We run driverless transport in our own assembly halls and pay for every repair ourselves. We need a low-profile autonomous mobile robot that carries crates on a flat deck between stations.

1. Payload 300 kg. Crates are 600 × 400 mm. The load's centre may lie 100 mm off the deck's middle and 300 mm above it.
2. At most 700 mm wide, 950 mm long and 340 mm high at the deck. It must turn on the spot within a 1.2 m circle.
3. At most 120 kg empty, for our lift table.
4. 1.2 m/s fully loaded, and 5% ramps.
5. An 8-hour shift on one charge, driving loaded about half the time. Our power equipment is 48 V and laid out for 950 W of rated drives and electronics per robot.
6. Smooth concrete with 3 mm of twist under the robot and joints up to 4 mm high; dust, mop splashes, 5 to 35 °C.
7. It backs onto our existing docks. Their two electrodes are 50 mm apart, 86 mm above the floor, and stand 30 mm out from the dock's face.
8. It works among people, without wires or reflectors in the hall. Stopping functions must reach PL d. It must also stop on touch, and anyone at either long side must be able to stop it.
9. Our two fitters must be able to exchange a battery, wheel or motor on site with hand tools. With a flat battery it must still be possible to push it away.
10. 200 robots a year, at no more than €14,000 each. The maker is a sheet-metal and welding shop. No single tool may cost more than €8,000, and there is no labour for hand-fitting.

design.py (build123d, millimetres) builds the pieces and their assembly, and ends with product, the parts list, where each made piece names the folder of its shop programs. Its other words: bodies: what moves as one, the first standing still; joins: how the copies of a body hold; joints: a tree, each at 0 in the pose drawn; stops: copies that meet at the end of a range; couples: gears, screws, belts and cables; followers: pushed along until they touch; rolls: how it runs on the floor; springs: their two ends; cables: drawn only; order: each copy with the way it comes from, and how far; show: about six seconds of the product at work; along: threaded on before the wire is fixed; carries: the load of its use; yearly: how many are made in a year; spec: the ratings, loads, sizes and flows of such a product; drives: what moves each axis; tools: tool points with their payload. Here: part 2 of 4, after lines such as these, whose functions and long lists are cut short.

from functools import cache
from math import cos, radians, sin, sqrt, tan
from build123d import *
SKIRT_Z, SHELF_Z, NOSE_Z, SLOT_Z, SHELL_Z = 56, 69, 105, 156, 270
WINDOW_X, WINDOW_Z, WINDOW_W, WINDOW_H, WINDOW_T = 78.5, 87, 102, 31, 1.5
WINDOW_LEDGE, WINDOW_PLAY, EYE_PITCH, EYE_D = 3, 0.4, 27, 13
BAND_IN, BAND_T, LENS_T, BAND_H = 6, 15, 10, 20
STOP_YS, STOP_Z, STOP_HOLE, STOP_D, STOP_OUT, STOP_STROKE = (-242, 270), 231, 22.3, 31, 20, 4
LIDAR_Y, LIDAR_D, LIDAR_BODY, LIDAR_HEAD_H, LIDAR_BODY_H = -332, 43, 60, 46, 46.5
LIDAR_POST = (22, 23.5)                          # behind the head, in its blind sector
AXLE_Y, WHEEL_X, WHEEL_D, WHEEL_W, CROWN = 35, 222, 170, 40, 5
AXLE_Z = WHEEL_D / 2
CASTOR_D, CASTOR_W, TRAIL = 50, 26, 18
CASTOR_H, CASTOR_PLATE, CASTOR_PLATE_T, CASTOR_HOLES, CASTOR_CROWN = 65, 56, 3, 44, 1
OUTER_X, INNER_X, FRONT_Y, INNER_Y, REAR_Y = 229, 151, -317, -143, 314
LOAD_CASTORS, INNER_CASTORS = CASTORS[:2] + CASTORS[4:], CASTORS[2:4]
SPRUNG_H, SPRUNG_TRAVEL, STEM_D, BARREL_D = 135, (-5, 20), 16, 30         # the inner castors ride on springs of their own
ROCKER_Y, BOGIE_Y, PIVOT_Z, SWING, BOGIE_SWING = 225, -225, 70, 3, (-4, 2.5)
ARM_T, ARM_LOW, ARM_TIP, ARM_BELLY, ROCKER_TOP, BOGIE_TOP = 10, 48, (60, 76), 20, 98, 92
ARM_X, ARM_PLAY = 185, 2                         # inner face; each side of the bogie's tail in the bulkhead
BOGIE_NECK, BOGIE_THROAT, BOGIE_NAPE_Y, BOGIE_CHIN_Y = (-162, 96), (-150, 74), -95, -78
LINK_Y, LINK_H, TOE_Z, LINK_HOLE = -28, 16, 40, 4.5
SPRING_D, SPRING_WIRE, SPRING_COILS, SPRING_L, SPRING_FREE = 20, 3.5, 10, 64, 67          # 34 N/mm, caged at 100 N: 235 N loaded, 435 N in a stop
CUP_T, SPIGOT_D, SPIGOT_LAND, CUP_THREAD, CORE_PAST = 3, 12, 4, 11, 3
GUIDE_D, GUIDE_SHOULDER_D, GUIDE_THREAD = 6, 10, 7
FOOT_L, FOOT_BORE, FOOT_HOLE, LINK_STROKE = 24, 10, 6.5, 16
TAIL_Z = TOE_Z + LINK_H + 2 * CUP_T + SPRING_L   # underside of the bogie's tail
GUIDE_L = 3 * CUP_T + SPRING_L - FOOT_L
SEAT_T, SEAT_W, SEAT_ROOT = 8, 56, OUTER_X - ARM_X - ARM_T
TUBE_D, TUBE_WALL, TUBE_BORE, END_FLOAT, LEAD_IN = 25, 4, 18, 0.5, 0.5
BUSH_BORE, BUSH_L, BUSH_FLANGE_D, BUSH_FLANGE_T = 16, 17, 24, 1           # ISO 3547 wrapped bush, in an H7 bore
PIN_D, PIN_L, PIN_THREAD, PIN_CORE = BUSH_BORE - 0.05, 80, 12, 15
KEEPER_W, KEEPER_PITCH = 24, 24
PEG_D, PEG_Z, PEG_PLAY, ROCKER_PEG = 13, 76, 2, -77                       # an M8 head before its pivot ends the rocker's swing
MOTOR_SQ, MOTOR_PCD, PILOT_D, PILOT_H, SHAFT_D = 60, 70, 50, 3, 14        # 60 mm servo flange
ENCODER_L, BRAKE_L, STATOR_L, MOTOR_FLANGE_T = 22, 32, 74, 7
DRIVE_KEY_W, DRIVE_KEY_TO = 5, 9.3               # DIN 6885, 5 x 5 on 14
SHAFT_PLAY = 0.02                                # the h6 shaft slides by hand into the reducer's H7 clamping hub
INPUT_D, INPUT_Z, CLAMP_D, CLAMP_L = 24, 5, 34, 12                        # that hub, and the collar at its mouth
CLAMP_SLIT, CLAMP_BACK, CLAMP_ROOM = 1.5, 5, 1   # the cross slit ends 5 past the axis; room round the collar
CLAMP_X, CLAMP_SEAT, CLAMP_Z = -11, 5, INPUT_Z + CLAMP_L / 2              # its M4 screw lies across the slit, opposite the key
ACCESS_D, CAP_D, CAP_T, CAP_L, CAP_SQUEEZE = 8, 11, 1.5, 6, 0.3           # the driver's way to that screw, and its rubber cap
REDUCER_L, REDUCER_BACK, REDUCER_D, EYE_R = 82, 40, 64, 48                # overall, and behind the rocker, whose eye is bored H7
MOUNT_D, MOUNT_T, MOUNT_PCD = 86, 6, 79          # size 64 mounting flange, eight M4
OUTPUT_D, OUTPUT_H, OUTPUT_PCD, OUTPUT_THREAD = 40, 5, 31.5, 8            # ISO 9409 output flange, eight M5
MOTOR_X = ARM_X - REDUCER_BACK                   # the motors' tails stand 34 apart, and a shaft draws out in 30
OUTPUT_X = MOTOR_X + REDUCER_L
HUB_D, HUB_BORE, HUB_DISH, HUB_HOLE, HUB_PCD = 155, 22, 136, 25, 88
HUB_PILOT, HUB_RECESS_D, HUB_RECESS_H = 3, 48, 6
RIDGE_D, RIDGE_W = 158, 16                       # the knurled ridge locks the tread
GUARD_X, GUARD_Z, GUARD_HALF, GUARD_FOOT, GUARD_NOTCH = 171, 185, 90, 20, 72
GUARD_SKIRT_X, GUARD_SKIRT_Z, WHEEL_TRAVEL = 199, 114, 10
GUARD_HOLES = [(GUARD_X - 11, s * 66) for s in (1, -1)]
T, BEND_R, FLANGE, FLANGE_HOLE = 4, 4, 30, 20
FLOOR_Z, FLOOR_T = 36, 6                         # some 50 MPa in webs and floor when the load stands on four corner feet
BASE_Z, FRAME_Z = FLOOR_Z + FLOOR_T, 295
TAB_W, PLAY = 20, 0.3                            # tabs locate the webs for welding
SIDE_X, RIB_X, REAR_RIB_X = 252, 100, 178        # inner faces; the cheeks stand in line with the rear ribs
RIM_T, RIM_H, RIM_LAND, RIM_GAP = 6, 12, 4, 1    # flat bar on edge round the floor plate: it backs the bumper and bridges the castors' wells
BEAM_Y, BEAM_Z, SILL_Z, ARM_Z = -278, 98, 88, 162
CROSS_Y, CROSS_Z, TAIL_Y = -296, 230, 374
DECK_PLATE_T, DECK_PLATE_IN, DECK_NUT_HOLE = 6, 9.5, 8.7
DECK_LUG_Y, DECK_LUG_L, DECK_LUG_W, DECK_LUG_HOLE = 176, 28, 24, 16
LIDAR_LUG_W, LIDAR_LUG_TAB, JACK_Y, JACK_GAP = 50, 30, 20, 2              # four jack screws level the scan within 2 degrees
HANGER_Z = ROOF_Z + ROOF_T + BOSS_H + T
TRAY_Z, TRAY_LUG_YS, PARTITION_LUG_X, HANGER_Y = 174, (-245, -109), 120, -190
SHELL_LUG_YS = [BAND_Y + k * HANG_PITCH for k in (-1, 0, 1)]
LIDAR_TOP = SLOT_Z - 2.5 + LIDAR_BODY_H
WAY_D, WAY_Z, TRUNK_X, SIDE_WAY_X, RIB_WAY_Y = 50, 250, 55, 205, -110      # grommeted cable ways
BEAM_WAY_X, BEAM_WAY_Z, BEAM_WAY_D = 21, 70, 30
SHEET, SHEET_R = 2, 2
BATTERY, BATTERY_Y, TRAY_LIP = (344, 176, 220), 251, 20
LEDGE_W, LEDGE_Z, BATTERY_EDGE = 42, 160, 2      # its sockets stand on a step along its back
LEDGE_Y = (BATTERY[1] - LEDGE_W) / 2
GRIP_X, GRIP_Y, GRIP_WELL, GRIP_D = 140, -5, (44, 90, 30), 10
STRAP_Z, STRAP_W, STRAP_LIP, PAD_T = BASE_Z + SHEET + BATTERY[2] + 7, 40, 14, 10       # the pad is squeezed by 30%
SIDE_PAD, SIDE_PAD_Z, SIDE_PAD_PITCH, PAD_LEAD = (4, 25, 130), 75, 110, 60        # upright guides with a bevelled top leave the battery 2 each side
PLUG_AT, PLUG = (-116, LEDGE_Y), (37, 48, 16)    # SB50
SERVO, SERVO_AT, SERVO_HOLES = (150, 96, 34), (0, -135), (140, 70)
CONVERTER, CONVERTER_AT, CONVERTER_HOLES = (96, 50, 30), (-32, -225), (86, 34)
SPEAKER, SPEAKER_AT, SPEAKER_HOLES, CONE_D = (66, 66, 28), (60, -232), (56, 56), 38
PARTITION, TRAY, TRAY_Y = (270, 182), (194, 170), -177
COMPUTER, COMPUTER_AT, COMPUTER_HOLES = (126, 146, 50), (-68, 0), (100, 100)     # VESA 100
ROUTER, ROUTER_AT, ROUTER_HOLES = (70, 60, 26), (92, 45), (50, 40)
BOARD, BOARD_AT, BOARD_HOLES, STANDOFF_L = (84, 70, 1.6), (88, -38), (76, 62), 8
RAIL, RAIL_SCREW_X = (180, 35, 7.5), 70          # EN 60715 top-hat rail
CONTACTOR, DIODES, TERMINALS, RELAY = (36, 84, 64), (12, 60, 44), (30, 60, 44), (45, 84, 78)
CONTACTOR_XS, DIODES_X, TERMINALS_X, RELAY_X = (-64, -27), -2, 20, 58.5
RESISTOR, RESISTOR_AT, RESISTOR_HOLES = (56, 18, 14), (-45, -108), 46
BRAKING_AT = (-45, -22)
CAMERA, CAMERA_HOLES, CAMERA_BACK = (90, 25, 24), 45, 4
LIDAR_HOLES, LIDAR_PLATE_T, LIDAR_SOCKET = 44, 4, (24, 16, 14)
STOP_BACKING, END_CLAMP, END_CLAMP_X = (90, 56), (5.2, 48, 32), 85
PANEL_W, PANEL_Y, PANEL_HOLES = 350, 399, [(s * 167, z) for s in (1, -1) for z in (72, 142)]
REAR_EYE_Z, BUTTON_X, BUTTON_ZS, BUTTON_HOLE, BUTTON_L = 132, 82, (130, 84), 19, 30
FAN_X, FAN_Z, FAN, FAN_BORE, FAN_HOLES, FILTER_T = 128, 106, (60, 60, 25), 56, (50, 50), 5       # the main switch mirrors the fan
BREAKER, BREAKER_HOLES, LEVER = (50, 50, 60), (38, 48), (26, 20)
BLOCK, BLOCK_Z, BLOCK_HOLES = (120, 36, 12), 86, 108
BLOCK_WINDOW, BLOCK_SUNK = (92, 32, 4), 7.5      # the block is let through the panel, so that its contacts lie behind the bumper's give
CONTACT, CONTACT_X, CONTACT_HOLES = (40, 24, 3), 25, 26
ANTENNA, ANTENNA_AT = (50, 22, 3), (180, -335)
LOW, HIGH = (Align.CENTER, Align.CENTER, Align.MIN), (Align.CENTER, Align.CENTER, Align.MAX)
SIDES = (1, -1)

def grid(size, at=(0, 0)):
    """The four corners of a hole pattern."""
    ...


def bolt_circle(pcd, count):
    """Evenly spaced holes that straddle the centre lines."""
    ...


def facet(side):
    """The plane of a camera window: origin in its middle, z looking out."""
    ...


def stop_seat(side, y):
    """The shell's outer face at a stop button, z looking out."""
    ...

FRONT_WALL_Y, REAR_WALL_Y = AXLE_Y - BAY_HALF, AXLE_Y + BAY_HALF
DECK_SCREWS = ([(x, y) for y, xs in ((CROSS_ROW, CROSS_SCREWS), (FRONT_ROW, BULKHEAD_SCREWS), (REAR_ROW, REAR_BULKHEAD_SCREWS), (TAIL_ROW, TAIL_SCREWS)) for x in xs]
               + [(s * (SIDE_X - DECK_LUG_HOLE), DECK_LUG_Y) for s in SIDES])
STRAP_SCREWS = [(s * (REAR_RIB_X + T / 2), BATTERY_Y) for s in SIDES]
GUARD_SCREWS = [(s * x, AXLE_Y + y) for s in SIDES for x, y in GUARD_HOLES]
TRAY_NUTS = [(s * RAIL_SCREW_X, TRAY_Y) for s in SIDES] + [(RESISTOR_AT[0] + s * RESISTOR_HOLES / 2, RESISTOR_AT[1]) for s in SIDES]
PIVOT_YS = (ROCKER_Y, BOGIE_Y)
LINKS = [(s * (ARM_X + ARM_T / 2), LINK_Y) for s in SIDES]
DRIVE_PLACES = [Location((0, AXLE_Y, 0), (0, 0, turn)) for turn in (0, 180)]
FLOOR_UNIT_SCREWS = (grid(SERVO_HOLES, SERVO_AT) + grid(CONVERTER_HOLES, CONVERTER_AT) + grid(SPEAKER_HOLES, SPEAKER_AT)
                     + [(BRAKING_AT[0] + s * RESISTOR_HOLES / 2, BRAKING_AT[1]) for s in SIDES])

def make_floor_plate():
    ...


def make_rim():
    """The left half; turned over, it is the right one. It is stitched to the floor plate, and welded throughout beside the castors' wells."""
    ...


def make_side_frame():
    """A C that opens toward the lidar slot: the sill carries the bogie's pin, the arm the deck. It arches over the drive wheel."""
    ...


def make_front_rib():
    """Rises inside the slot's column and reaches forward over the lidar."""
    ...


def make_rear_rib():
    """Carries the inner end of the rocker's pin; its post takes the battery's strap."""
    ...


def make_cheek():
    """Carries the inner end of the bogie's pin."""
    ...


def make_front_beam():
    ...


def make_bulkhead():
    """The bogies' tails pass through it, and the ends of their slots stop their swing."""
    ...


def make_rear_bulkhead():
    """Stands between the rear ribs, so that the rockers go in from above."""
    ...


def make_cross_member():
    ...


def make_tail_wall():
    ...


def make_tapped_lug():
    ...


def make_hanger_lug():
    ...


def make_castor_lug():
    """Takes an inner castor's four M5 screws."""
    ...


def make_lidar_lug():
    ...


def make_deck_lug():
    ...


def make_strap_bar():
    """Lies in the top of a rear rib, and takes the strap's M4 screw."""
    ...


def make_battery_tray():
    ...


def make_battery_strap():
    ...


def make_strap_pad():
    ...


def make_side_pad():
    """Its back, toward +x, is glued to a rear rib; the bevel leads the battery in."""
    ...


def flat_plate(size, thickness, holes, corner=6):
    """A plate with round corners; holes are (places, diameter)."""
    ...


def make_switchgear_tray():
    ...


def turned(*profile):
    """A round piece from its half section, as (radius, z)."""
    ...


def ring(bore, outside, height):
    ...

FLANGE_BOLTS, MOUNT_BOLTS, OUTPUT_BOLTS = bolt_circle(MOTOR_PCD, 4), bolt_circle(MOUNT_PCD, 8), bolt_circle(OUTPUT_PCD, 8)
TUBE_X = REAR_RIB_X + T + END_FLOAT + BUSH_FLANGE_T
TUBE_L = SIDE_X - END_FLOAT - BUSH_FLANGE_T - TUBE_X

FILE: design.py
def arm_outline(outline, pivot):
    """A swinging arm from the side, with the hole for its tube."""
    with BuildSketch() as sketch:
        Polygon(*outline, align=None)
        with Locations((pivot, PIVOT_Z)):
            Circle((TUBE_D + PLAY) / 2, mode=Mode.SUBTRACT)
    return sketch.sketch


def make_rocker():
    """x is the robot's y, y the height. The spring's foot stands on its toe, the reducer sits in its eye, and the rear castor's seat is welded to its tail."""
    toe, tail, instep = LINK_Y - SPRING_D / 2, REAR_Y + SEAT_W / 2, TOE_Z + LINK_H
    outline = [(toe, TOE_Z), (AXLE_Y, TOE_Z), (AXLE_Y + EYE_R / 2, instep), (ROCKER_Y - ARM_BELLY, ARM_LOW), (ROCKER_Y + ARM_BELLY, ARM_LOW),
               (tail, ARM_TIP[0]), (tail, ARM_TIP[1]), (ROCKER_Y, ROCKER_TOP), (AXLE_Y, AXLE_Z + EYE_R - 3), (AXLE_Y, instep), (toe, instep)]
    with BuildPart() as rocker:
        with BuildSketch() as sketch:
            add(arm_outline(outline, ROCKER_Y))
            with Locations((ROCKER_Y + ROCKER_PEG, PEG_Z)):
                Circle(4, mode=Mode.SUBTRACT)        # M8
            with Locations((AXLE_Y, AXLE_Z)):
                Circle(EYE_R)
                Circle(REDUCER_D / 2, mode=Mode.SUBTRACT)
                with Locations(*MOUNT_BOLTS):
                    Circle(2, mode=Mode.SUBTRACT)    # M4
            fillet(sketch.vertices().filter_by_position(Axis.Y, instep - 0.01, instep + 0.01).sort_by(Axis.X)[1], ARM_T / 2)
        extrude(amount=ARM_T)
        chamfer([e for e in rocker.edges().filter_by(GeomType.CIRCLE) if abs(e.radius - REDUCER_D / 2) < 0.01], LEAD_IN)
    return rocker.part


def bogie_plate():
    """x is the robot's y, y the height. The front castor's seat is welded to its nose; behind the slot's wall it rises over the spring."""
    nose, tail, top = FRONT_Y - SEAT_W / 2, LINK_Y + SPRING_D / 2, TAIL_Z + LINK_H
    outline = [(nose, ARM_TIP[0]), (BOGIE_Y - ARM_BELLY, ARM_LOW), (BOGIE_Y + ARM_BELLY, ARM_LOW), BOGIE_THROAT, (BOGIE_CHIN_Y, TAIL_Z), (tail, TAIL_Z),
               (tail, top), (BOGIE_NAPE_Y, top), BOGIE_NECK, (BOGIE_Y - ARM_BELLY, BOGIE_TOP), (nose, ARM_TIP[1])]
    with BuildPart() as bogie:
        extrude(arm_outline(outline, BOGIE_Y), ARM_T)
    return bogie.part


LINK_MOUTH = Plane((LINK_Y, TAIL_Z + LINK_H, ARM_T / 2), z_dir=(0, 1, 0))


def make_bogie():
    """The spring seat's screw goes down through the edge of its tail."""
    with BuildPart() as bogie:
        add(bogie_plate())
        with Locations(LINK_MOUTH):
            Hole(LINK_HOLE / 2, LINK_H)
    return bogie.part


GUIDE_STOP = GUIDE_L - CUP_T - LINK_STROKE
SEAT_OUTSIDE = [(SPRING_D / 2, CUP_T), (SPIGOT_D / 2, CUP_T), (SPIGOT_D / 2, CUP_T + SPIGOT_LAND), (GUIDE_SHOULDER_D / 2, CUP_T + 2 * SPIGOT_LAND),
                (GUIDE_SHOULDER_D / 2, GUIDE_STOP), (GUIDE_D / 2, GUIDE_STOP), (GUIDE_D / 2, GUIDE_L - 0.3), (GUIDE_D / 2 - 0.3, GUIDE_L)]
FOOT_OUTSIDE = [(SPRING_D / 2, CUP_T), (SPIGOT_D / 2, CUP_T), (SPIGOT_D / 2, FOOT_L - LEAD_IN), (SPIGOT_D / 2 - LEAD_IN, FOOT_L)]


def make_spring_seat():
    """Tapped M4 in its back. The foot slides on its stem, between the shoulder and a washer on an M3 screw."""
    back, tip = CUP_THREAD + CORE_PAST, GUIDE_L - GUIDE_THREAD
    return turned((2, 0), (SPRING_D / 2, 0), *SEAT_OUTSIDE, (1.5, GUIDE_L), (1.5, tip), (1.25, tip), (1.25, tip - CORE_PAST), (0, tip - CORE_PAST),
                  (0, back), (1.65, back), (1.65, CUP_THREAD), (2, CUP_THREAD))


def make_spring_foot():
    """It keeps the spring caged when the robot is lifted and the arms hang apart."""
    floor = FOOT_L - CUP_T
    return turned((FOOT_BORE / 2, 0), (SPRING_D / 2, 0), *FOOT_OUTSIDE, (FOOT_HOLE / 2, FOOT_L), (FOOT_HOLE / 2, floor), (FOOT_BORE / 2, floor))


def make_link_spring():
    return ring(SPRING_D - 2 * SPRING_WIRE, SPRING_D, SPRING_L)


def make_castor_seat():
    """The swivel axis is z; the edge toward -x is welded to the arm on both faces."""
    with BuildPart() as seat:
        with BuildSketch() as sketch:
            with Locations((-SEAT_ROOT, 0)):
                Rectangle(SEAT_ROOT + SEAT_W / 2, SEAT_W, align=(Align.MIN, Align.CENTER))
            fillet(sketch.vertices().group_by(Axis.X)[-1], 8)
            with Locations(*grid((CASTOR_HOLES, CASTOR_HOLES))):
                Circle(2.5, mode=Mode.SUBTRACT)      # M5
        extrude(amount=SEAT_T)
    return seat.part


def make_pivot_tube():
    """Reamed H7 after it is welded into its arm."""
    bore, r, c = TUBE_BORE / 2, TUBE_D / 2, LEAD_IN
    return turned((bore, c), (bore + c, 0), (r, 0), (r, TUBE_L), (bore + c, TUBE_L), (bore, TUBE_L - c))


def make_pivot_bush():
    """z = 0 is the underside of its flange."""
    bore, seat, rim, end = BUSH_BORE / 2, TUBE_BORE / 2 + 0.02, BUSH_FLANGE_D / 2, BUSH_FLANGE_T - BUSH_L
    return turned((bore, end), (seat - 0.3, end), (seat, end + 0.6), (seat, 0), (rim, 0), (rim, BUSH_FLANGE_T), (bore, BUSH_FLANGE_T))


def make_pivot_pin():
    """Hardened shafting, ground to size and chromed; its outer end is tapped M6 in the soft core."""
    r = PIN_D / 2
    return turned((0, 0), (r - 1, 0), (r, 1), (r, PIN_L - LEAD_IN), (r - LEAD_IN, PIN_L), (3, PIN_L), (3, PIN_L - PIN_THREAD),
                  (2.5, PIN_L - PIN_THREAD), (2.5, PIN_L - PIN_CORE), (0, PIN_L - PIN_CORE))


def make_keeper():
    """Screwed to a pin's end and to the side frame."""
    with BuildPart() as keeper:
        with BuildSketch():
            with Locations((-KEEPER_PITCH / 2, 0)):
                SlotCenterToCenter(KEEPER_PITCH, KEEPER_W)
                with GridLocations(KEEPER_PITCH, 1, 2, 1):
                    Circle(3.3, mode=Mode.SUBTRACT)
        extrude(amount=T)
    return keeper.part


def make_wheel_guard():
    """A wall, a roof and two skirts keep the tyre's spray from the electrics; the axle is at y = 0."""
    bend, top, out, wall = SHEET + SHEET_R, GUARD_Z + SHEET, SIDE_X - 1, GUARD_X + SHEET
    flat = GUARD_HALF - bend
    with BuildPart() as guard:
        with BuildSketch(Plane.XZ) as section:
            Polygon((GUARD_X - GUARD_FOOT, BASE_Z), (wall, BASE_Z), (wall, GUARD_Z), (out, GUARD_Z), (out, top), (GUARD_X, top),
                    (GUARD_X, BASE_Z + SHEET), (GUARD_X - GUARD_FOOT, BASE_Z + SHEET), align=None)
            for x, z, radius in ((wall, GUARD_Z, SHEET_R), (GUARD_X, BASE_Z + SHEET, SHEET_R), (GUARD_X, top, bend), (wall, BASE_Z, bend)):
                fillet(section.vertices().sort_by_distance((x, z, 0))[0], radius)
        extrude(amount=flat, both=True)
        with BuildSketch(Plane.YZ.offset(out)):
            with Locations((flat, top - bend)):
                Circle(bend)
                Circle(SHEET_R, mode=Mode.SUBTRACT)
                Rectangle(bend, bend, align=Align.MIN, mode=Mode.INTERSECT)
            with Locations((GUARD_HALF, top - bend)):
                Rectangle(SHEET, top - bend - GUARD_SKIRT_Z, align=Align.MAX)
            mirror(about=Plane.YZ)
        extrude(amount=GUARD_SKIRT_X - out)
        with BuildSketch(Plane.YZ.offset(wall)):     # the reducer swings in this notch
            with Locations((0, BASE_Z)):
                SlotCenterToCenter(2 * (AXLE_Z + WHEEL_TRAVEL - BASE_Z), GUARD_NOTCH, rotation=90)
        extrude(amount=-SHEET - GUARD_FOOT, mode=Mode.SUBTRACT)
        with Locations(*[(x, y, BASE_Z + SHEET) for x, y in GUARD_HOLES]):
            Hole(2.25, SHEET)
    return guard.part


HUB_RIM = [(HUB_D / 2, -WHEEL_W / 2), (HUB_D / 2, -RIDGE_W / 2), (RIDGE_D / 2, -RIDGE_W / 2), (RIDGE_D / 2, RIDGE_W / 2), (HUB_D / 2, RIDGE_W / 2), (HUB_D / 2, WHEEL_W / 2)]
HUB_SEAT = OUTPUT_X - WHEEL_X
HUB_FLOOR, HUB_FACE = HUB_SEAT - HUB_PILOT, WHEEL_W / 2 - HUB_RECESS_H


def make_wheel_hub():
    """Dished over the reducer's nose, so that the load runs through its output bearings; its H7 pilot takes the output flange."""
    w, bore, pilot, dish, recess, c = WHEEL_W / 2, HUB_BORE / 2, OUTPUT_D / 2, HUB_DISH / 2, HUB_RECESS_D / 2, LEAD_IN
    with BuildPart() as hub:
        add(turned((bore, HUB_SEAT), (pilot, HUB_SEAT), (pilot, HUB_FLOOR + c), (pilot + c, HUB_FLOOR), (dish, HUB_FLOOR), (dish, -w), *HUB_RIM,
                   (recess, w), (recess, HUB_FACE), (bore, HUB_FACE)))
        with BuildSketch():
            with Locations(*bolt_circle(HUB_PCD, 6)):
                Circle(HUB_HOLE / 2)
            with Locations(*OUTPUT_BOLTS):
                Circle(2.75)
        extrude(amount=w, mode=Mode.SUBTRACT)
    return hub.part


def make_tread():
    """Polyurethane, moulded onto the hub and turned true to its pilot."""
    w, r = WHEEL_W / 2, WHEEL_D / 2
    with BuildPart() as tread:
        with BuildSketch(Plane.XZ):
            with BuildLine():
                Polyline((r - CROWN, w), *HUB_RIM[::-1], (r - CROWN, -w))
                ThreePointArc((r - CROWN, -w), (r, 0), (r - CROWN, w))
            make_face()
        revolve(axis=Axis.Z)
    return tread.part


def motor_frame(z):
    """The 60 mm frame, scooped at the corners for the screwdriver."""
    with BuildSketch(Plane.XY.offset(z)) as section:
        Rectangle(MOTOR_SQ, MOTOR_SQ)
        with PolarLocations(MOTOR_PCD / 2 + 3, 4, 45):
            Circle(8, mode=Mode.SUBTRACT)
    return section.sketch


MOTOR_SHAFT_L, MOTOR_PLUG_H = 30, 12
MOTOR_PORTS = {"power": -STATOR_L + 12, "brake": -STATOR_L - BRAKE_L / 2, "encoder": -STATOR_L - BRAKE_L - ENCODER_L / 2}


def motor_socket(name, count=1):
    """Angled sockets on top of the motor, one over the other."""
    with BuildPart() as socket:
        with Locations((0, MOTOR_SQ / 2 - 2, MOTOR_PORTS[name])):
            Box(22, count * MOTOR_PLUG_H + 2, 14, align=(Align.CENTER, Align.MIN, Align.CENTER))
    return socket.part


def make_motor_stator():
    """z = 0 is the flange; the shaft points to +z."""
    with BuildPart() as stator:
        extrude(motor_frame(0), -STATOR_L)
        with BuildSketch():
            RectangleRounded(MOTOR_SQ, MOTOR_SQ, 4)
            with Locations(*FLANGE_BOLTS):
                Circle(2.75, mode=Mode.SUBTRACT)
        extrude(amount=-MOTOR_FLANGE_T)
        Cylinder(PILOT_D / 2 - 0.02, PILOT_H, align=LOW)
        add(motor_socket("power"))
        add(turned((0, PILOT_H), (7.05, PILOT_H), (7.05, -10), (15.5, -10), (15.5, 8 - STATOR_L), (5.05, 8 - STATOR_L),
                   (5.05, -STATOR_L), (0, -STATOR_L)), mode=Mode.SUBTRACT)
    return stator.part


def make_motor_rotor():
    r, tail = (SHAFT_D - SHAFT_PLAY) / 2, -STATOR_L - BRAKE_L - ENCODER_L / 2
    with BuildPart() as rotor:
        add(turned((0, MOTOR_SHAFT_L), (r - 0.5, MOTOR_SHAFT_L), (r, MOTOR_SHAFT_L - 0.5), (r, -10.1), (15, -10.1), (15, 8.1 - STATOR_L),
                   (5, 8.1 - STATOR_L), (5, tail), (0, tail)))
        with Locations((0, 0, 8)):
            Box(r + 2, DRIVE_KEY_W, 18, align=(Align.MIN, Align.CENTER, Align.MIN))
    return rotor.part


def make_motor_brake():
    with BuildPart() as brake:
        extrude(motor_frame(-STATOR_L), -BRAKE_L)
        add(motor_socket("brake"))
        with Locations((0, 0, -STATOR_L)):
            Hole(5.2)
    return brake.part


def make_motor_encoder():
    with BuildPart() as encoder:
        extrude(motor_frame(-STATOR_L - BRAKE_L), -ENCODER_L)
        chamfer(encoder.edges().group_by(Axis.Z)[0], 1)
        add(motor_socket("encoder", 2))              # one for the safety relay, one for the drive
        with Locations((0, 0, -STATOR_L - BRAKE_L)):
            Hole(5.2, ENCODER_L / 2 + 1)
    return encoder.part


REDUCER_FLANGE_T, REDUCER_WALL = 18, 34


def over_clamp(height):
    """A place on the clamp screw's axis, that far over the reducer's own, with z up."""
    return Plane((CLAMP_X, height, CLAMP_Z), (1, 0, 0), (0, 1, 0)).location


def make_reducer_housing():
    """z = 0 is the motor's seat, with four M5 threads; the nose slips into the rocker's eye. A hole in its top leads to the clamp screw."""
    r, end, mount = REDUCER_D / 2 - 0.02, REDUCER_L - OUTPUT_H, REDUCER_BACK - MOUNT_T
    with BuildPart() as housing:
        with BuildSketch():
            RectangleRounded(MOTOR_SQ, MOTOR_SQ, 4)
            with Locations(*FLANGE_BOLTS):
                Circle(2.5, mode=Mode.SUBTRACT)
        extrude(amount=REDUCER_FLANGE_T)
        add(turned((0, REDUCER_FLANGE_T), (r - 3, REDUCER_FLANGE_T), (r, REDUCER_FLANGE_T + 3), (r, mount), (MOUNT_D / 2, mount), (MOUNT_D / 2, REDUCER_BACK),
                   (r, REDUCER_BACK), (r, end - 1), (r - 1, end), (0, end)))
        with Locations(*[(x, y, REDUCER_BACK) for x, y in MOUNT_BOLTS]):
            Hole(2.25, MOUNT_T)
        add(turned((0, 0), (PILOT_D / 2, 0), (PILOT_D / 2, PILOT_H + 1), (12.05, PILOT_H + 1), (12.05, REDUCER_WALL), (25.05, REDUCER_WALL),
                   (25.05, end - 6), (OUTPUT_D / 2 + 0.05, end - 6), (OUTPUT_D / 2 + 0.05, end), (0, end)), mode=Mode.SUBTRACT)
        Cylinder(CLAMP_D / 2 + CLAMP_ROOM, INPUT_Z + CLAMP_L + CLAMP_ROOM, align=LOW, mode=Mode.SUBTRACT)
        with Locations(over_clamp(MOTOR_SQ / 2)):
            CounterSinkHole(ACCESS_D / 2, ACCESS_D / 2 + LEAD_IN, MOTOR_SQ / 2, 90)
    return housing.part

def make_reducer_input():
    """The motor's keyed clamping hub with the first sun. Its slit collar bends at two flats."""
    bore, hub, collar, neck = SHAFT_D / 2, INPUT_D / 2, CLAMP_D / 2, INPUT_Z + CLAMP_L
    with BuildPart() as sun:
        add(turned((bore, INPUT_Z + LEAD_IN), (bore + LEAD_IN, INPUT_Z), (collar, INPUT_Z), (collar, neck), (hub, neck), (hub, REDUCER_WALL - 0.5),
                   (4, REDUCER_WALL - 0.5), (4, REDUCER_WALL + 10), (0, REDUCER_WALL + 10), (0, MOTOR_SHAFT_L + 1), (bore, MOTOR_SHAFT_L + 1)))
        with Locations(*[(0, s * collar, 0) for s in SIDES]):
            Box(CLAMP_D, CLAMP_D - INPUT_D, neck, align=LOW, mode=Mode.SUBTRACT)
        Box(DRIVE_KEY_TO, DRIVE_KEY_W, MOTOR_SHAFT_L, align=(Align.MIN, Align.CENTER, Align.MIN), mode=Mode.SUBTRACT)
        Box(CLAMP_D, CLAMP_SLIT, neck, align=(Align.MAX, Align.CENTER, Align.MIN), mode=Mode.SUBTRACT)
        with Locations((CLAMP_BACK, 0, neck)):
            Box(CLAMP_D, CLAMP_D, CLAMP_SLIT, align=(Align.MAX, Align.CENTER, Align.MIN), mode=Mode.SUBTRACT)
        with Locations(over_clamp(hub)):
            CounterBoreHole(2.25, ACCESS_D / 2, hub - CLAMP_SEAT, hub)
            Hole(2, INPUT_D)                         # M4
    return sun.part


def make_dust_cap():
    """z = 0 is the housing's top."""
    r = (ACCESS_D + CAP_SQUEEZE) / 2
    return turned((0, -CAP_L), (r - 1, -CAP_L), (r, 1 - CAP_L), (r, 0), (CAP_D / 2, 0), (CAP_D / 2, CAP_T), (0, CAP_T))


def make_reducer_output():
    """The planet carrier with the wheel's flange; its two bearings are left out."""
    r, low, high = OUTPUT_D / 2 - 0.02, REDUCER_WALL + 0.1, REDUCER_L - OUTPUT_H - 6.1
    with BuildPart() as output:
        add(turned((4.1, low), (25, low), (25, high), (r, high), (r, REDUCER_L - LEAD_IN), (r - LEAD_IN, REDUCER_L), (0, REDUCER_L), (0, low + 10.5), (4.1, low + 10.5)))
        with Locations(*[(x, y, REDUCER_L) for x, y in OUTPUT_BOLTS]):
            Hole(2.5, OUTPUT_THREAD)
    return output.part


# ================================================================ bought units
RACE_D, RACE_Z, FORK_T, FORK_R = 42, 57, 3, 9
RACE_TOP, COLLAR_Z = CASTOR_H - CASTOR_PLATE_T, 102
KINGPIN = [(RACE_D / 2, RACE_TOP), (RACE_D / 2, RACE_Z), (6, RACE_Z), (6, RACE_Z - 4), (9, RACE_Z - 4), (9, RACE_Z - 6), (0, RACE_Z - 6)]


def castor_top(height, under):
    """A castor's bolting plate at that height, with the round part under it."""
    with BuildPart() as plate:
        with Locations((0, 0, height - CASTOR_PLATE_T)):
            add(flat_plate((CASTOR_PLATE, CASTOR_PLATE), CASTOR_PLATE_T, [(grid((CASTOR_HOLES, CASTOR_HOLES)), 5.5)]))
        add(turned(*under))
    return plate.part


def make_castor_plate():
    return castor_top(CASTOR_H, [(0, RACE_TOP), *KINGPIN])


def make_sprung_castor_plate():
    """The spring in its barrel is left out."""
    top, mouth, step, bore = SPRUNG_H - CASTOR_PLATE_T, RACE_TOP + SPRUNG_TRAVEL[1], COLLAR_Z + SPRUNG_TRAVEL[0], STEM_D / 2 + 0.05
    return castor_top(SPRUNG_H, [(bore, mouth), (BARREL_D / 2, mouth), (BARREL_D / 2, top), (bore + 3, top), (bore + 3, step), (bore, step)])


def make_sprung_castor_stem():
    r = STEM_D / 2
    return turned((0, COLLAR_Z + 6), (r + 3, COLLAR_Z + 6), (r + 3, COLLAR_Z), (r, COLLAR_Z), (r, RACE_TOP), *KINGPIN)


def make_castor_fork():
    inner, axle = CASTOR_W / 2 + 0.5, (TRAIL, CASTOR_D / 2)
    with BuildPart() as fork:
        with Locations((0, 0, RACE_Z - 3.95)):
            add(ring(12.1, RACE_D, 3.93))
        with BuildSketch(Plane.YZ.offset(inner)):
            with BuildLine():
                Polyline((axle[0] + FORK_R, axle[1]), (12, RACE_Z - 2), (-12, RACE_Z - 2), (-12, RACE_Z - 10),
                         (axle[0] - 0.8 * FORK_R, axle[1] - 0.6 * FORK_R))
                ThreePointArc((axle[0] - 0.8 * FORK_R, axle[1] - 0.6 * FORK_R), (axle[0], axle[1] - FORK_R), (axle[0] + FORK_R, axle[1]))
            make_face()
        mirror(extrude(amount=FORK_T), Plane.YZ)
        with BuildSketch(Plane.YZ):
            with Locations(axle):
                Circle(4)
        extrude(amount=inner + FORK_T + 0.6, both=True)
    return fork.part


def make_castor_wheel():
    """The crown narrows its footprint, so that it swivels lightly."""
    r, w = CASTOR_D / 2, CASTOR_W / 2
    with BuildPart() as wheel:
        with BuildSketch(Plane.XZ):
            with BuildLine():
                Polyline((r - CASTOR_CROWN, w), (8, w), (8, w + 0.4), (4.04, w + 0.4), (4.04, -w - 0.4), (8, -w - 0.4), (8, -w), (r - CASTOR_CROWN, -w))
                ThreePointArc((r - CASTOR_CROWN, -w), (r, 0), (r - CASTOR_CROWN, w))
            make_face()
        revolve(axis=Axis.Z)
    return wheel.part


STOP_COLLAR, STOP_BODY_L, STOP_THREAD_L = 6, 42, 14


def make_stop_switch():
    """M22 x 1 neck for a 22.3 hole; z = 0 is the panel's face."""
    return turned((0, -STOP_BODY_L), (10.4, -STOP_BODY_L), (10.4, -STOP_THREAD_L), (11, -STOP_THREAD_L), (11, 0), (14, 0), (14, 3),
                  (13, STOP_COLLAR), (12.05, STOP_COLLAR), (12.05, 1), (6.05, 1), (6.05, -4), (8.05, -4), (8.05, -6 - STOP_STROKE), (0, -6 - STOP_STROKE))


def make_stop_knob():
    r, under = STOP_D / 2, STOP_COLLAR + STOP_STROKE
    with BuildPart() as knob:
        add(turned((0, -6), (8, -6), (8, -4), (6, -4), (6, 5.5), (12, 5.5), (12, under), (13, under), (r, under + 2.5), (r, STOP_OUT), (0, STOP_OUT)))
        fillet(knob.edges().group_by(Axis.Z)[-1], 3.5)
    return knob.part


def make_button():
    r = BUTTON_HOLE / 2
    return turned((0, -BUTTON_L), (r - 1, -BUTTON_L), (r - 1, -12), (r, -12), (r, 0), (11, 0), (10, 2), (7, 2), (7, 1.5), (0, 1.5))


def make_rescue_socket():
    with BuildPart() as socket:
        add(make_button())
        with Locations((0, 0, 2)), GridLocations(7, 1, 2, 1):
            Hole(1.5, 12)
    return socket.part


def make_release_socket():
    """Takes the hand switch's plug, which doesn't fit the rescue socket."""
    with BuildPart() as socket:
        add(make_button())
        with Locations((0, 0, 2)), PolarLocations(4, 6):
            Hole(1, 12)
    return socket.part


def make_fan():
    """Its rotor is drawn as one with the frame."""
    with BuildPart() as fan:
        add(flat_plate(FAN, FAN[2], [(grid(FAN_HOLES), 4.5), ([(0, 0)], FAN_BORE)], 4))
        with Locations((0, 0, FAN[2] / 2)):
            Cylinder(13, FAN[2] - 2)
            with PolarLocations(FAN_BORE / 2 - 8, 7):
                Box(17, 1.2, 16, rotation=(40, 0, 0))
    return fan.part


def make_fan_filter():
    """A grille; the mat behind it is left out."""
    with BuildPart() as grille:
        add(flat_plate(FAN, FILTER_T, [(grid(FAN_HOLES), 4.5)], 4))
        with BuildSketch():
            with GridLocations(1, 6, 1, 9):
                Rectangle(FAN_BORE, 4)
            Circle(FAN_BORE / 2, mode=Mode.INTERSECT)
        extrude(amount=FILTER_T, mode=Mode.SUBTRACT)
    return grille.part


def make_lidar():
    """Hangs head down; z = 0 is its base, with four M3 threads."""
    with BuildPart() as lidar:
        with BuildSketch():
            RectangleRounded(LIDAR_BODY, LIDAR_BODY, 6)
        extrude(amount=-LIDAR_BODY_H)
        Cylinder(LIDAR_D / 2, LIDAR_BODY_H + LIDAR_HEAD_H, align=HIGH)
        fillet(lidar.edges().group_by(Axis.Z)[0], 1)
        Box(*LIDAR_POST, LIDAR_BODY_H + LIDAR_HEAD_H - 2, align=(Align.CENTER, Align.MIN, Align.MAX))
        Box(*LIDAR_SOCKET, align=LOW)                # sockets for supply, Ethernet and the safety outputs
        with Locations(*grid((LIDAR_HOLES, LIDAR_HOLES))):
            Hole(1.5, 8)
    return lidar.part


def make_depth_camera():
    """z = 0 is its face; two M3 threads in its back."""
    with BuildPart() as camera:
        with BuildSketch():
            SlotOverall(*CAMERA[:2])
        extrude(amount=-CAMERA[2])
        with GridLocations(EYE_PITCH, 1, 3, 1):
            Cylinder(EYE_D / 2 - 1, 1, align=LOW)
        with Locations((0, 0, -CAMERA[2])), GridLocations(CAMERA_HOLES, 1, 2, 1):
            Cylinder(1.5, 6, align=LOW, mode=Mode.SUBTRACT)
    return camera.part


SOCKET_L_OUT, EAR_T = 6, 3
# Sockets of each unit: name, place on its case from the middle of its base, and the way that the lead leaves
FORE, AFT, LEFT, RIGHT, UP, DOWN = (0, -1, 0), (0, 1, 0), (1, 0, 0), (-1, 0, 0), (0, 0, 1), (0, 0, -1)


def row(size, way, height, **places):
    """Sockets along one face of a case; on the lid, height is their y."""
    at = {FORE: lambda v: (v, -size[1] / 2, height), AFT: lambda v: (v, size[1] / 2, height), LEFT: lambda v: (size[0] / 2, v, height),
          RIGHT: lambda v: (-size[0] / 2, v, height), UP: lambda v: (v, height, size[2])}[way]
    return {name: (at(v), way) for name, v in places.items()}


LEDGE = (*BATTERY[:2], LEDGE_Z)
PORTS = {
    "servo": row(SERVO, UP, 36, power_l=58, encoder_l=12, encoder_r=-12, plus=-27, minus=-42, power_r=-58)
    | row(SERVO, UP, -36, minus_tap=-58, can=10, logic=33, enable=56) | row(SERVO, AFT, 27, front_tab=-53, rear_tab=-37),
    "converter": row(CONVERTER, UP, 0, minus=-28, plus=-12, output=16),
    "speaker": row(SPEAKER, UP, 0, audio=0),
    "computer": row(COMPUTER, LEFT, 34, camera_l=-62, camera_r=-48, audio=-34, supply=-16, can=-2, status=11, net=25, battery=44, camera_b=60),
    "router": row(ROUTER, RIGHT, 14, net=-20) | row(ROUTER, UP, -18, lidar=-24, supply=-8, aerial_r=8, aerial_l=24),
    "battery": row(LEDGE, UP, LEDGE_Y, charge_plus=-CONTACT_X, charge_minus=CONTACT_X, wake=BUTTON_X - 4, can=120),
    "breaker": row(BREAKER, UP, -18, minus_out=-18, plus_out=-6, minus_in=6, plus_in=18),
    "contactor": row(CONTACTOR, FORE, 48, front=0) | row(CONTACTOR, AFT, 48, rear=0) | row(CONTACTOR, AFT, 20, tap=0)
    | row(CONTACTOR, UP, -32, coil=0) | row(CONTACTOR, UP, -16, mirror=0) | row(CONTACTOR, UP, 28, front_tab=-9, rear_tab=9),
    "resistor": row(RESISTOR, UP, 0, front_tab=-8, rear_tab=8),
    "diodes": row(DIODES, AFT, 30, brake_l=0) | row(DIODES, AFT, 12, brake_r=0) | row(DIODES, UP, 0, relay=0) | row(DIODES, UP, 18, rescue=0),
    "terminals": row(TERMINALS, FORE, 30, feed=-7, lidar=7) | row(TERMINALS, FORE, 12, servo=7)
    | row(TERMINALS, AFT, 30, computer=-7, board=7) | row(TERMINALS, AFT, 12, fan=7) | row(TERMINALS, UP, 18, router=-7, relay=7),
    "relay": row(RELAY, AFT, 66, chain_in=-12, chain_out=12) | row(RELAY, AFT, 48, release=-12, reset=12) | row(RELAY, AFT, 30, status=0)
    | row(RELAY, AFT, 12, encoder_r=-15, encoder_l=15)
    | row(RELAY, FORE, 20, enable=0, edge=-15) | row(RELAY, FORE, 40, scanner=0) | row(RELAY, UP, -32, coil_1=12, coil_2=-12)
    | row(RELAY, UP, -16, mirror_1=12, mirror_2=-12) | row(RELAY, UP, 0, brakes=-12) | row(RELAY, UP, 18, supply=-12),
}


def cased(name, size, ears=None, tapped=None, fins=0):
    """A unit's case with its sockets. It has ears with holes at both ends, or M4 threads in its base; fins are slots in its lid."""
    with BuildPart() as case:
        with BuildSketch():
            RectangleRounded(size[0] - (22 if ears else 0), size[1], 3)
        extrude(amount=size[2])
        if ears:
            add(flat_plate(size, EAR_T, [(grid(ears), 4.5)], 3))
        if tapped:
            with Locations(*grid(tapped)):
                Cylinder(2, 8, align=LOW, mode=Mode.SUBTRACT)
        if fins:
            with Locations((0, 0, size[2])), GridLocations(8, 1, fins, 1):
                Box(4, size[1] - 44, 8, align=HIGH, mode=Mode.SUBTRACT)
        for at, way in PORTS[name].values():
            with Locations(Plane(at, z_dir=way)):
                Box(11, 11, SOCKET_L_OUT, align=LOW)
    return case.part


def make_servo_drive():
    return cased("servo", SERVO, ears=SERVO_HOLES, fins=15)


def make_converter():
    return cased("converter", CONVERTER, ears=CONVERTER_HOLES)


def make_speaker():
    with BuildPart() as speaker:
        add(cased("speaker", SPEAKER, ears=SPEAKER_HOLES))
        Cone(CONE_D / 2, 6, 8, align=LOW, mode=Mode.SUBTRACT)
    return speaker.part


def make_computer():
    return cased("computer", COMPUTER, tapped=COMPUTER_HOLES, fins=14)


def make_router():
    return cased("router", ROUTER, tapped=ROUTER_HOLES)


def make_battery():
    with BuildPart() as battery:
        add(cased("battery", LEDGE))
        with BuildSketch(Plane.XY.offset(LEDGE_Z)):
            with Locations((0, -LEDGE_W / 2)):
                RectangleRounded(BATTERY[0], BATTERY[1] - LEDGE_W, 3)
        extrude(amount=BATTERY[2] - LEDGE_Z)
        chamfer(battery.edges().group_by(Axis.Z)[0], BATTERY_EDGE)
        with Locations((*PLUG_AT, LEDGE_Z)):
            Box(PLUG[0] + 4, PLUG[2] + 4, 15, align=LOW)
            Box(PLUG[0], PLUG[2], 15, align=LOW, mode=Mode.SUBTRACT)
        with Locations(*[(s * GRIP_X, GRIP_Y, BATTERY[2]) for s in SIDES]):      # two sunk handles, in line with its centre of mass
            Box(*GRIP_WELL, align=HIGH, mode=Mode.SUBTRACT)
            with Locations((0, 0, -GRIP_D / 2 - 1)):
                Cylinder(GRIP_D / 2, GRIP_WELL[1], rotation=(90, 0, 0))
    return battery.part


def make_battery_plug():
    with BuildPart() as plug:
        Box(PLUG[0], PLUG[2] + 0.04, PLUG[1], align=LOW)
    return plug.part


def make_rail():
    length, width, high = RAIL
    with BuildPart() as rail:
        with BuildSketch(Plane.YZ):
            Polygon((0, 0), (13.5, 0), (13.5, high - 1), (width / 2, high - 1), (width / 2, high), (12.5, high), (12.5, 1), (0, 1), align=None)
            mirror(about=Plane.YZ)
        extrude(amount=length / 2, both=True)
        with Locations(*[(s * RAIL_SCREW_X, 0, 1) for s in SIDES]):
            Hole(2.25)
    return rail.part


def on_rail(body, width):
    """z = 0 lies on the rail's lips; two sprung claws catch under them."""
    edge = RAIL[1] / 2
    with BuildPart() as device:
        add(body)
        with BuildSketch(Plane.YZ):
            Polygon((edge, 0), (edge, -1), (edge - 0.6, -1), (edge + 0.4, -4), (edge + 2, -4), (edge + 2, 0), align=None)
            mirror(about=Plane.YZ)
        extrude(amount=max(width / 2 - 3, 2), both=True)
    return device.part


BREAKER_THREADS = grid(BREAKER_HOLES, (0, BREAKER[2] / 2))


def make_breaker():
    """Its face has four M3 threads; its lever stands out through the rear panel."""
    with BuildPart() as breaker:
        add(cased("breaker", BREAKER))
        with Locations((0, BREAKER[1] / 2, BREAKER[2] / 2)):
            Box(LEVER[0], SHEET + 1, LEVER[1], align=(Align.CENTER, Align.MIN, Align.CENTER))
            Box(LEVER[0] - 4, SHEET + 9, 6, align=(Align.CENTER, Align.MIN, Align.MIN))
        with BuildSketch(Plane.XZ.offset(-BREAKER[1] / 2)):
            with Locations(*BREAKER_THREADS):
                Circle(1.5)
        extrude(amount=6, mode=Mode.SUBTRACT)
    return breaker.part


def make_resistor():
    with BuildPart() as resistor:
        add(cased("resistor", (RESISTOR[0] - 22, *RESISTOR[1:])))
        add(flat_plate(RESISTOR, EAR_T, [([(s * RESISTOR_HOLES / 2, 0) for s in SIDES], 4.5)], 3))
    return resistor.part


def make_brake_terminals():
    return on_rail(cased("diodes", DIODES), DIODES[0])


def make_contactor():
    return on_rail(cased("contactor", CONTACTOR), CONTACTOR[0])


def make_terminal_block():
    return on_rail(cased("terminals", TERMINALS), TERMINALS[0])


def make_safety_relay():
    return on_rail(cased("relay", RELAY), RELAY[0])


def make_end_clamp():
    return on_rail(flat_plate(END_CLAMP, END_CLAMP[2], [], 1), END_CLAMP[0])


def make_antenna():
    return flat_plate(ANTENNA, ANTENNA[2], [], 3)


def grommet(hole, plate=T):
    r = hole / 2
    return turned((r - 3, -2), (r + 1, -2), (r + 1, 0), (r, 0), (r, plate), (r + 2, plate), (r + 2, plate + 2), (r - 3, plate + 2))


# ================================================================ fasteners
# Screws of the wheels, drives, pivots, links and castors are set with thread locker, which is left out
def socketed(profile, key, top, depth):
    with BuildPart() as screw:
        add(turned(*profile))
        with BuildSketch(Plane.XY.offset(top)):
            RegularPolygon(key / 2, 6, major_radius=False)
        extrude(amount=-depth, mode=Mode.SUBTRACT)
    return screw.part


def shank(d, length):
    return [(0, -length), (d / 2 - 0.4, -length), (d / 2, 0.4 - length)]


@cache
def button_screw(d, length):
    """ISO 7380"""
    head, high, key = {3: (5.7, 1.65, 2), 4: (7.6, 2.2, 2.5), 5: (9.5, 2.75, 3), 6: (10.5, 3.3, 4)}[d]
    dome = [(d / 2, 0), (head / 2, 0), (head / 2, 0.15 * high), (0.42 * head, 0.55 * high), (0.23 * head, high), (0, high)]
    return socketed(shank(d, length) + dome, key, high, 0.6 * high)


@cache
def cap_screw(d, length):
    """ISO 4762"""
    head, key = {3: (5.5, 2.5), 4: (7, 3), 5: (8.5, 4), 8: (PEG_D, 6)}[d]
    return socketed(shank(d, length) + [(d / 2, 0), (head / 2, 0), (head / 2, d), (0, d)], key, d, d / 2)


@cache
def sunk_screw(d, length):
    """ISO 10642"""
    r = 1.12 * d
    return socketed(shank(d, length) + [(d / 2, d / 2 - r), (r, 0), (0, 0)], {4: 2.5, 6: 4}[d], 0, 0.4 * d)


def make_jack_screw():
    """ISO 4026 M4 x 8"""
    return socketed(shank(4, 8) + [(2, 0), (0, 0)], 2, 0, 2.5)


def hexagon(across, height, bore=0, stud=None):
    """A nut, or with a stud (diameter, length) a bolt or spacer."""
    with BuildPart() as part:
        with BuildSketch():
            RegularPolygon(across / 2, 6, major_radius=False)
            if bore:
                Circle(bore / 2, mode=Mode.SUBTRACT)
        extrude(amount=height)
        if stud:
            add(turned(*shank(*stud), (stud[0] / 2, 0), (0, 0)))
    return part.part


def make_lock_nut():
    """ISO 10511 M4"""
    with BuildPart() as nut:
        add(hexagon(7, 3.2, 4))
        add(turned((2, 3.2), (3.3, 3.2), (2.8, 5), (2, 5)))
    return nut.part


SPACER_L = PANEL_Y - TAIL_Y
WASHER, WIDE_WASHER, FOOT_WASHER = (4.3, 9, 0.8), (4.3, 12, 1.6), (3.2, 9, 0.8)        # ISO 7089 M4, DIN 7349 M4, ISO 7093 M3


def make_panel_spacer():
    with BuildPart() as spacer:
        add(hexagon(7, SPACER_L, stud=(4, 6)))
        with Locations((0, 0, SPACER_L)):
            Hole(2, 10)
    return spacer.part


TAG_T, TAG_L, BARREL_UP, BARREL_L = 0.8, 16, 11, 12


def make_earth_tag():
    """A ring terminal of the deck's earth lead."""
    with BuildPart() as tag:
        with BuildSketch():
            Circle(4.5)
            Rectangle(TAG_L, 5, align=(Align.MIN, Align.CENTER))
            Circle(2.15, mode=Mode.SUBTRACT)
        extrude(amount=TAG_T)
        with Locations((TAG_L, 0, 0)):
            Box(7, 5, 4, align=(Align.MAX, Align.CENTER, Align.MAX))
    return tag.part


def make_charge_tag():
    """An angled cable lug."""
    with BuildPart() as tag:
        with BuildSketch():
            with Locations((0, BARREL_UP / 2)):
                SlotCenterToCenter(BARREL_UP, 9, rotation=90)
            Circle(2.15, mode=Mode.SUBTRACT)
        extrude(amount=TAG_T)
        with Locations((0, BARREL_UP, 0)):
            Cylinder(3, BARREL_L, align=HIGH)
    return tag.part


def clinch_nut(d, hole, body, high):
    return turned((d / 2, -0.9), (hole / 2, -0.9), (hole / 2, 0), (body / 2, 0), (body / 2, high), (d / 2, high))


# ================================================================ places
OVER = Rot(180, 0, 0)
ALONG_X = Plane((0, 0, 0), (0, 1, 0), (1, 0, 0)).location         # a piece's z along the axle, its y up
FACING_AFT = Plane((0, 0, 0), (-1, 0, 0), (0, 1, 0)).location     # its z toward the tail, its y up
FACING_FORE = Plane.XZ.location
EQUIPMENT_Z = TRAY_Z + SHEET
RAIL_Z = EQUIPMENT_Z + RAIL[2]
BOARD_Z = TRAY_Z + STANDOFF_L
AT = {
    "servo": (*SERVO_AT, BASE_Z), "converter": (*CONVERTER_AT, BASE_Z), "speaker": (*SPEAKER_AT, BASE_Z),
    "computer": (COMPUTER_AT[0], AXLE_Y + COMPUTER_AT[1], EQUIPMENT_Z), "router": (ROUTER_AT[0], AXLE_Y + ROUTER_AT[1], EQUIPMENT_Z),
    "board": (BOARD_AT[0], AXLE_Y + BOARD_AT[1], BOARD_Z), "battery": (0, BATTERY_Y, BASE_Z + SHEET),
    "breaker": (-FAN_X, PANEL_Y - BREAKER[1] / 2, FAN_Z - BREAKER[2] / 2), "resistor": (*RESISTOR_AT, EQUIPMENT_Z), "resistor 2": (*BRAKING_AT, BASE_Z),
    "diodes": (DIODES_X, TRAY_Y, RAIL_Z), "terminals": (TERMINALS_X, TRAY_Y, RAIL_Z), "relay": (RELAY_X, TRAY_Y, RAIL_Z),
    "contactor 1": (CONTACTOR_XS[0], TRAY_Y, RAIL_Z), "contactor 2": (CONTACTOR_XS[1], TRAY_Y, RAIL_Z),
}
PANEL = Pos(0, PANEL_Y, 0) * FACING_AFT
BLOCK_PLACE = PANEL * Pos(0, BLOCK_Z, SHEET - BLOCK_SUNK)
STOP_SEATS = [stop_seat(s, y) for s in SIDES for y in STOP_YS]
STOPS = [seat.location for seat in STOP_SEATS]
WINDOWS = [facet(s).offset(-WINDOW_T).location for s in SIDES] + [PANEL * Pos(0, REAR_EYE_Z, SHEET)]
CAMERAS = [facet(s).offset(-CAMERA_BACK).location for s in SIDES] + [Pos(0, TAIL_Y + CAMERA[2], REAR_EYE_Z) * FACING_AFT]
WAYS = ([Pos(x, FRONT_WALL_Y - T, WAY_Z) * FACING_AFT for x in (TRUNK_X, SIDE_WAY_X, -SIDE_WAY_X)]
        + [Pos(x, RIB_WAY_Y, WAY_Z) * ALONG_X for x in (RIB_X, -RIB_X - T)])
# Lugs of each kind: root, turn, and the web that holds each
LUGS = {
    "Tapped lug": [((s * (SIDE_X + T), y, SHELL_Z), 90 - 90 * s, f"Side frame-{n}") for n, s in enumerate(SIDES, 1) for y in SHELL_LUG_YS]
    + [((s * RIB_X, y, TRAY_Z), 90 + 90 * s, f"Front rib-{n}") for n, s in enumerate(SIDES, 1) for y in TRAY_LUG_YS]
    + [((s * PARTITION_LUG_X, y, TRAY_Z), turn, wall) for wall, y, turn in (("Bulkhead-1", FRONT_WALL_Y, 90), ("Rear bulkhead-1", REAR_WALL_Y, 270)) for s in SIDES],
    "Hanger lug": [item for n, s in enumerate(SIDES, 1) for item in (((s * (RIB_X + T), LIDAR_Y, HANGER_Z), 90 - 90 * s, f"Front rib-{n}"),
                                                                     ((s * SIDE_X, HANGER_Y, HANGER_Z), 90 + 90 * s, f"Side frame-{n}"))],
    "Lidar lug": [((s * RIB_X, LIDAR_Y, LIDAR_TOP - JACK_GAP), 90 + 90 * s, f"Front rib-{n}") for n, s in enumerate(SIDES, 1)],
    "Castor lug": [((s * (RIB_X + T), INNER_Y, SPRUNG_H + T), 90 - 90 * s, f"Front rib-{n}") for n, s in enumerate(SIDES, 1)],
    "Deck lug": [((s * SIDE_X, DECK_LUG_Y, FRAME_Z), 90 + 90 * s, f"Side frame-{n}") for n, s in enumerate(SIDES, 1)],
}


def lug_places(name):
    return [Location(at, (0, 0, turn)) for at, turn, _ in LUGS[name]]


def webs(x, thickness=T):
    """An upright plate on each side, whose inner face is so far from the middle."""
    return [Pos(at, 0, 0) * ALONG_X for at in (x, -x - thickness)]


def on_axle(x, spots=((0, 0),)):
    """Places in each drive unit, with z outward along the axle."""
    return [unit * Pos(x, across, AXLE_Z + up) * ALONG_X for unit in DRIVE_PLACES for across, up in spots]


def outward(x, ys=PIVOT_YS, z=PIVOT_Z):
    """Places on the left and right rocker, then on the left and right bogie, with z outward and x to the rear."""
    return [Plane((s * x, y, z), (0, 1, 0), (s, 0, 0)).location for y in ys for s in SIDES]


def copies(shape, places):
    return [place * shape for place in places]


def level(spots, z):
    return [Pos(x, y, z) for x, y in spots]


def both_sides(z):
    """A strip for the left side, and the same one turned over for the right."""
    return [Pos(0, 0, z), Pos(0, 0, z) * Rot(0, 180, 0)]


if __name__ == "__main__":
    band_z, lock_nut = SHELL_Z + BAND_H / 2, make_lock_nut()
    swivels, sprung, links = level(LOAD_CASTORS, 0), level(INNER_CASTORS, 0), [p * OVER for p in level(LINKS, TAIL_Z)]
    castor_wheel = Pos(0, TRAIL, CASTOR_D / 2) * ALONG_X
    castor_screws = [p * OVER for spots, z in ((LOAD_CASTORS, CASTOR_H), (INNER_CASTORS, SPRUNG_H)) for at in spots
                     for p in level(grid((CASTOR_HOLES, CASTOR_HOLES), at), z - CASTOR_PLATE_T)]
    assembly = Compound(children=[
        Pos(0, 0, FLOOR_Z) * make_floor_plate(),  # Floor plate-1
        *copies(make_rim(), both_sides(BASE_Z + RIM_H / 2)),  # Rim
        *copies(make_side_frame(), webs(SIDE_X)),  # Side frame
        *copies(make_front_rib(), webs(RIB_X)),  # Front rib
        *copies(make_rear_rib(), webs(REAR_RIB_X)),  # Rear rib
        *copies(make_cheek(), webs(REAR_RIB_X)),  # Cheek
        Pos(0, BEAM_Y + T, 0) * FACING_FORE * make_front_beam(),  # Front beam-1
        Pos(0, FRONT_WALL_Y, 0) * FACING_FORE * make_bulkhead(),  # Bulkhead-1
        Pos(0, REAR_WALL_Y, 0) * FACING_AFT * make_rear_bulkhead(),  # Rear bulkhead-1
        Pos(0, CROSS_Y, 0) * FACING_AFT * make_cross_member(),  # Cross member-1
        Pos(0, TAIL_Y, 0) * FACING_FORE * make_tail_wall(),  # Tail wall-1
        *copies(clinch_nut(6, DECK_NUT_HOLE, 11, 4), [p * OVER for p in level(DECK_SCREWS, FRAME_Z - T)]),  # Deck nut
        *copies(make_tapped_lug(), lug_places("Tapped lug")),  # Tapped lug
        *copies(make_hanger_lug(), lug_places("Hanger lug")),  # Hanger lug
        *copies(make_lidar_lug(), lug_places("Lidar lug")),  # Lidar lug
        *copies(make_deck_lug(), lug_places("Deck lug")),  # Deck lug
        *copies(make_castor_lug(), lug_places("Castor lug")),  # Castor lug
        *copies(make_strap_bar(), level(STRAP_SCREWS, STRAP_Z - T)),  # Strap bar
        Pos(0, BATTERY_Y, BASE_Z) * make_battery_tray(),  # Battery tray-1
        *copies(grommet(WAY_D), WAYS),  # Grommet
        Pos(BEAM_WAY_X, BEAM_Y, BEAM_WAY_Z) * FACING_AFT * grommet(BEAM_WAY_D),  # Beam grommet-1

        *copies(make_rocker(), webs(ARM_X, ARM_T)),  # Rocker
        *copies(make_bogie(), webs(ARM_X, ARM_T)),  # Bogie
        *copies(make_castor_seat(), [Location((x, y, CASTOR_H), (0, 0, 0 if x > 0 else 180)) for x, y in LOAD_CASTORS]),  # Castor seat
        *copies(make_pivot_tube(), outward(TUBE_X)),  # Pivot tube
        *copies(make_pivot_bush(), [p * end for p in outward(TUBE_X) for end in (OVER, Pos(0, 0, TUBE_L))]),  # Pivot bush
        *copies(make_pivot_pin(), outward(SIDE_X + T - PIN_L)),  # Pivot pin
        *copies(make_keeper(), outward(SIDE_X + T)),  # Keeper
        *copies(button_screw(6, 12), outward(SIDE_X + 2 * T)),  # Keeper screw
        *copies(button_screw(6, 12), [p * Pos(-KEEPER_PITCH, 0, 0) for p in outward(SIDE_X + 2 * T)]),  # Keeper screw
        *copies(cap_screw(8, 10), [p * OVER for p in outward(ARM_X, [ROCKER_Y + ROCKER_PEG], PEG_Z)]),  # Stop peg
        *copies(make_spring_seat(), links),  # Spring seat
        *copies(button_screw(4, 25), level(LINKS, TAIL_Z + LINK_H)),  # Seat screw

        *copies(make_link_spring(), level(LINKS, TAIL_Z - CUP_T - SPRING_L)),  # Link spring
        *copies(make_spring_foot(), level(LINKS, TOE_Z + LINK_H)),  # Spring foot
        *copies(ring(*FOOT_WASHER), [p * Pos(0, 0, GUIDE_L) for p in links]),  # Foot washer
        *copies(button_screw(3, 6), [p * Pos(0, 0, GUIDE_L + FOOT_WASHER[2]) for p in links]),  # Foot screw
        *copies(make_castor_plate(), swivels),  # Castor plate
        *copies(make_castor_fork(), swivels),  # Castor fork
        *copies(make_castor_wheel(), [p * castor_wheel for p in swivels]),  # Castor wheel
        *copies(make_sprung_castor_plate(), sprung),  # Sprung castor plate
        *copies(make_sprung_castor_stem(), sprung),  # Sprung castor stem
        *copies(make_castor_fork(), sprung),  # Sprung castor fork
        *copies(make_castor_wheel(), [p * castor_wheel for p in sprung]),  # Sprung castor wheel
        *copies(button_screw(5, 10), castor_screws),  # Castor screw

        *copies(make_wheel_hub(), on_axle(WHEEL_X)),  # Wheel hub
        *copies(make_tread(), on_axle(WHEEL_X)),  # Tread
        *copies(cap_screw(5, 16), on_axle(WHEEL_X + HUB_FACE, OUTPUT_BOLTS)),  # Hub screw
        *copies(make_reducer_housing(), on_axle(MOTOR_X)),  # Reducer housing
        *copies(make_reducer_input(), on_axle(MOTOR_X)),  # Reducer input
        *copies(make_reducer_output(), on_axle(MOTOR_X)),  # Reducer output
        *copies(cap_screw(4, 16), [p * OVER for p in on_axle(ARM_X - MOUNT_T, MOUNT_BOLTS)]),  # Reducer screw
        *copies(make_motor_stator(), on_axle(MOTOR_X)),  # Motor stator
        *copies(make_motor_rotor(), on_axle(MOTOR_X)),  # Motor rotor
        *copies(make_motor_brake(), on_axle(MOTOR_X)),  # Motor brake
        *copies(make_motor_encoder(), on_axle(MOTOR_X)),  # Motor encoder
        *copies(cap_screw(5, 16), [p * OVER for p in on_axle(MOTOR_X - MOTOR_FLANGE_T, FLANGE_BOLTS)]),  # Motor screw
        *copies(cap_screw(4, 12), [p * over_clamp(CLAMP_SEAT) for p in on_axle(MOTOR_X)]),  # Clamp screw
        *copies(make_dust_cap(), [p * over_clamp(MOTOR_SQ / 2) for p in on_axle(MOTOR_X)]),  # Dust cap
        *copies(make_wheel_guard(), DRIVE_PLACES),  # Wheel guard
        *copies(button_screw(4, 8), level(GUARD_SCREWS, BASE_Z + SHEET)),  # Guard screw

        *copies(make_side_pad(), [Location((x, y, SIDE_PAD_Z), (0, 0, 0 if x > 0 else 180)) for x, y in grid((2 * REAR_RIB_X - SIDE_PAD[0], SIDE_PAD_PITCH), (0, BATTERY_Y))]),  # Side pad
        Pos(AT["battery"]) * make_battery(),  # Battery-1
        Pos(AT["battery"]) * Pos(*PLUG_AT, LEDGE_Z) * make_battery_plug(),  # Battery plug-1
        Pos(0, BATTERY_Y, STRAP_Z) * make_battery_strap(),  # Battery strap-1
        Pos(0, BATTERY_Y, STRAP_Z) * make_strap_pad(),  # Strap pad-1
        *copies(button_screw(4, 8), level(STRAP_SCREWS, STRAP_Z + SHEET)),  # Strap screw
        Pos(AT["servo"]) * make_servo_drive(),  # Servo drive-1
        Pos(AT["converter"]) * make_converter(),  # Converter-1
        Pos(AT["speaker"]) * make_speaker(),  # Speaker-1
        Pos(AT["resistor 2"]) * make_resistor(),  # Braking resistor-1
        *copies(button_screw(4, 8), level(FLOOR_UNIT_SCREWS, BASE_Z + EAR_T)),  # Unit screw
        Pos(0, TRAY_Y, TRAY_Z) * make_switchgear_tray(),  # Switchgear tray-1
        *copies(clinch_nut(4, 5.4, 7.9, 2), [p * OVER for p in level(TRAY_NUTS, TRAY_Z)]),  # Clinch nut
        Pos(0, TRAY_Y, EQUIPMENT_Z) * make_rail(),  # Rail-1
        *copies(button_screw(4, 8), level(TRAY_NUTS[:2], EQUIPMENT_Z + 1)),  # Rail screw
        Pos(AT["resistor"]) * make_resistor(),  # Precharge resistor-1
        *copies(button_screw(4, 8), level(TRAY_NUTS[2:], EQUIPMENT_Z + EAR_T)),  # Resistor screw
        Pos(AT["diodes"]) * make_brake_terminals(),  # Brake terminals-1
        *copies(make_contactor(), [Pos(AT["contactor 1"]), Pos(AT["contactor 2"])]),  # Contactor
        Pos(AT["terminals"]) * make_terminal_block(),  # Terminal block-1
        Pos(AT["relay"]) * make_safety_relay(),  # Safety relay-1
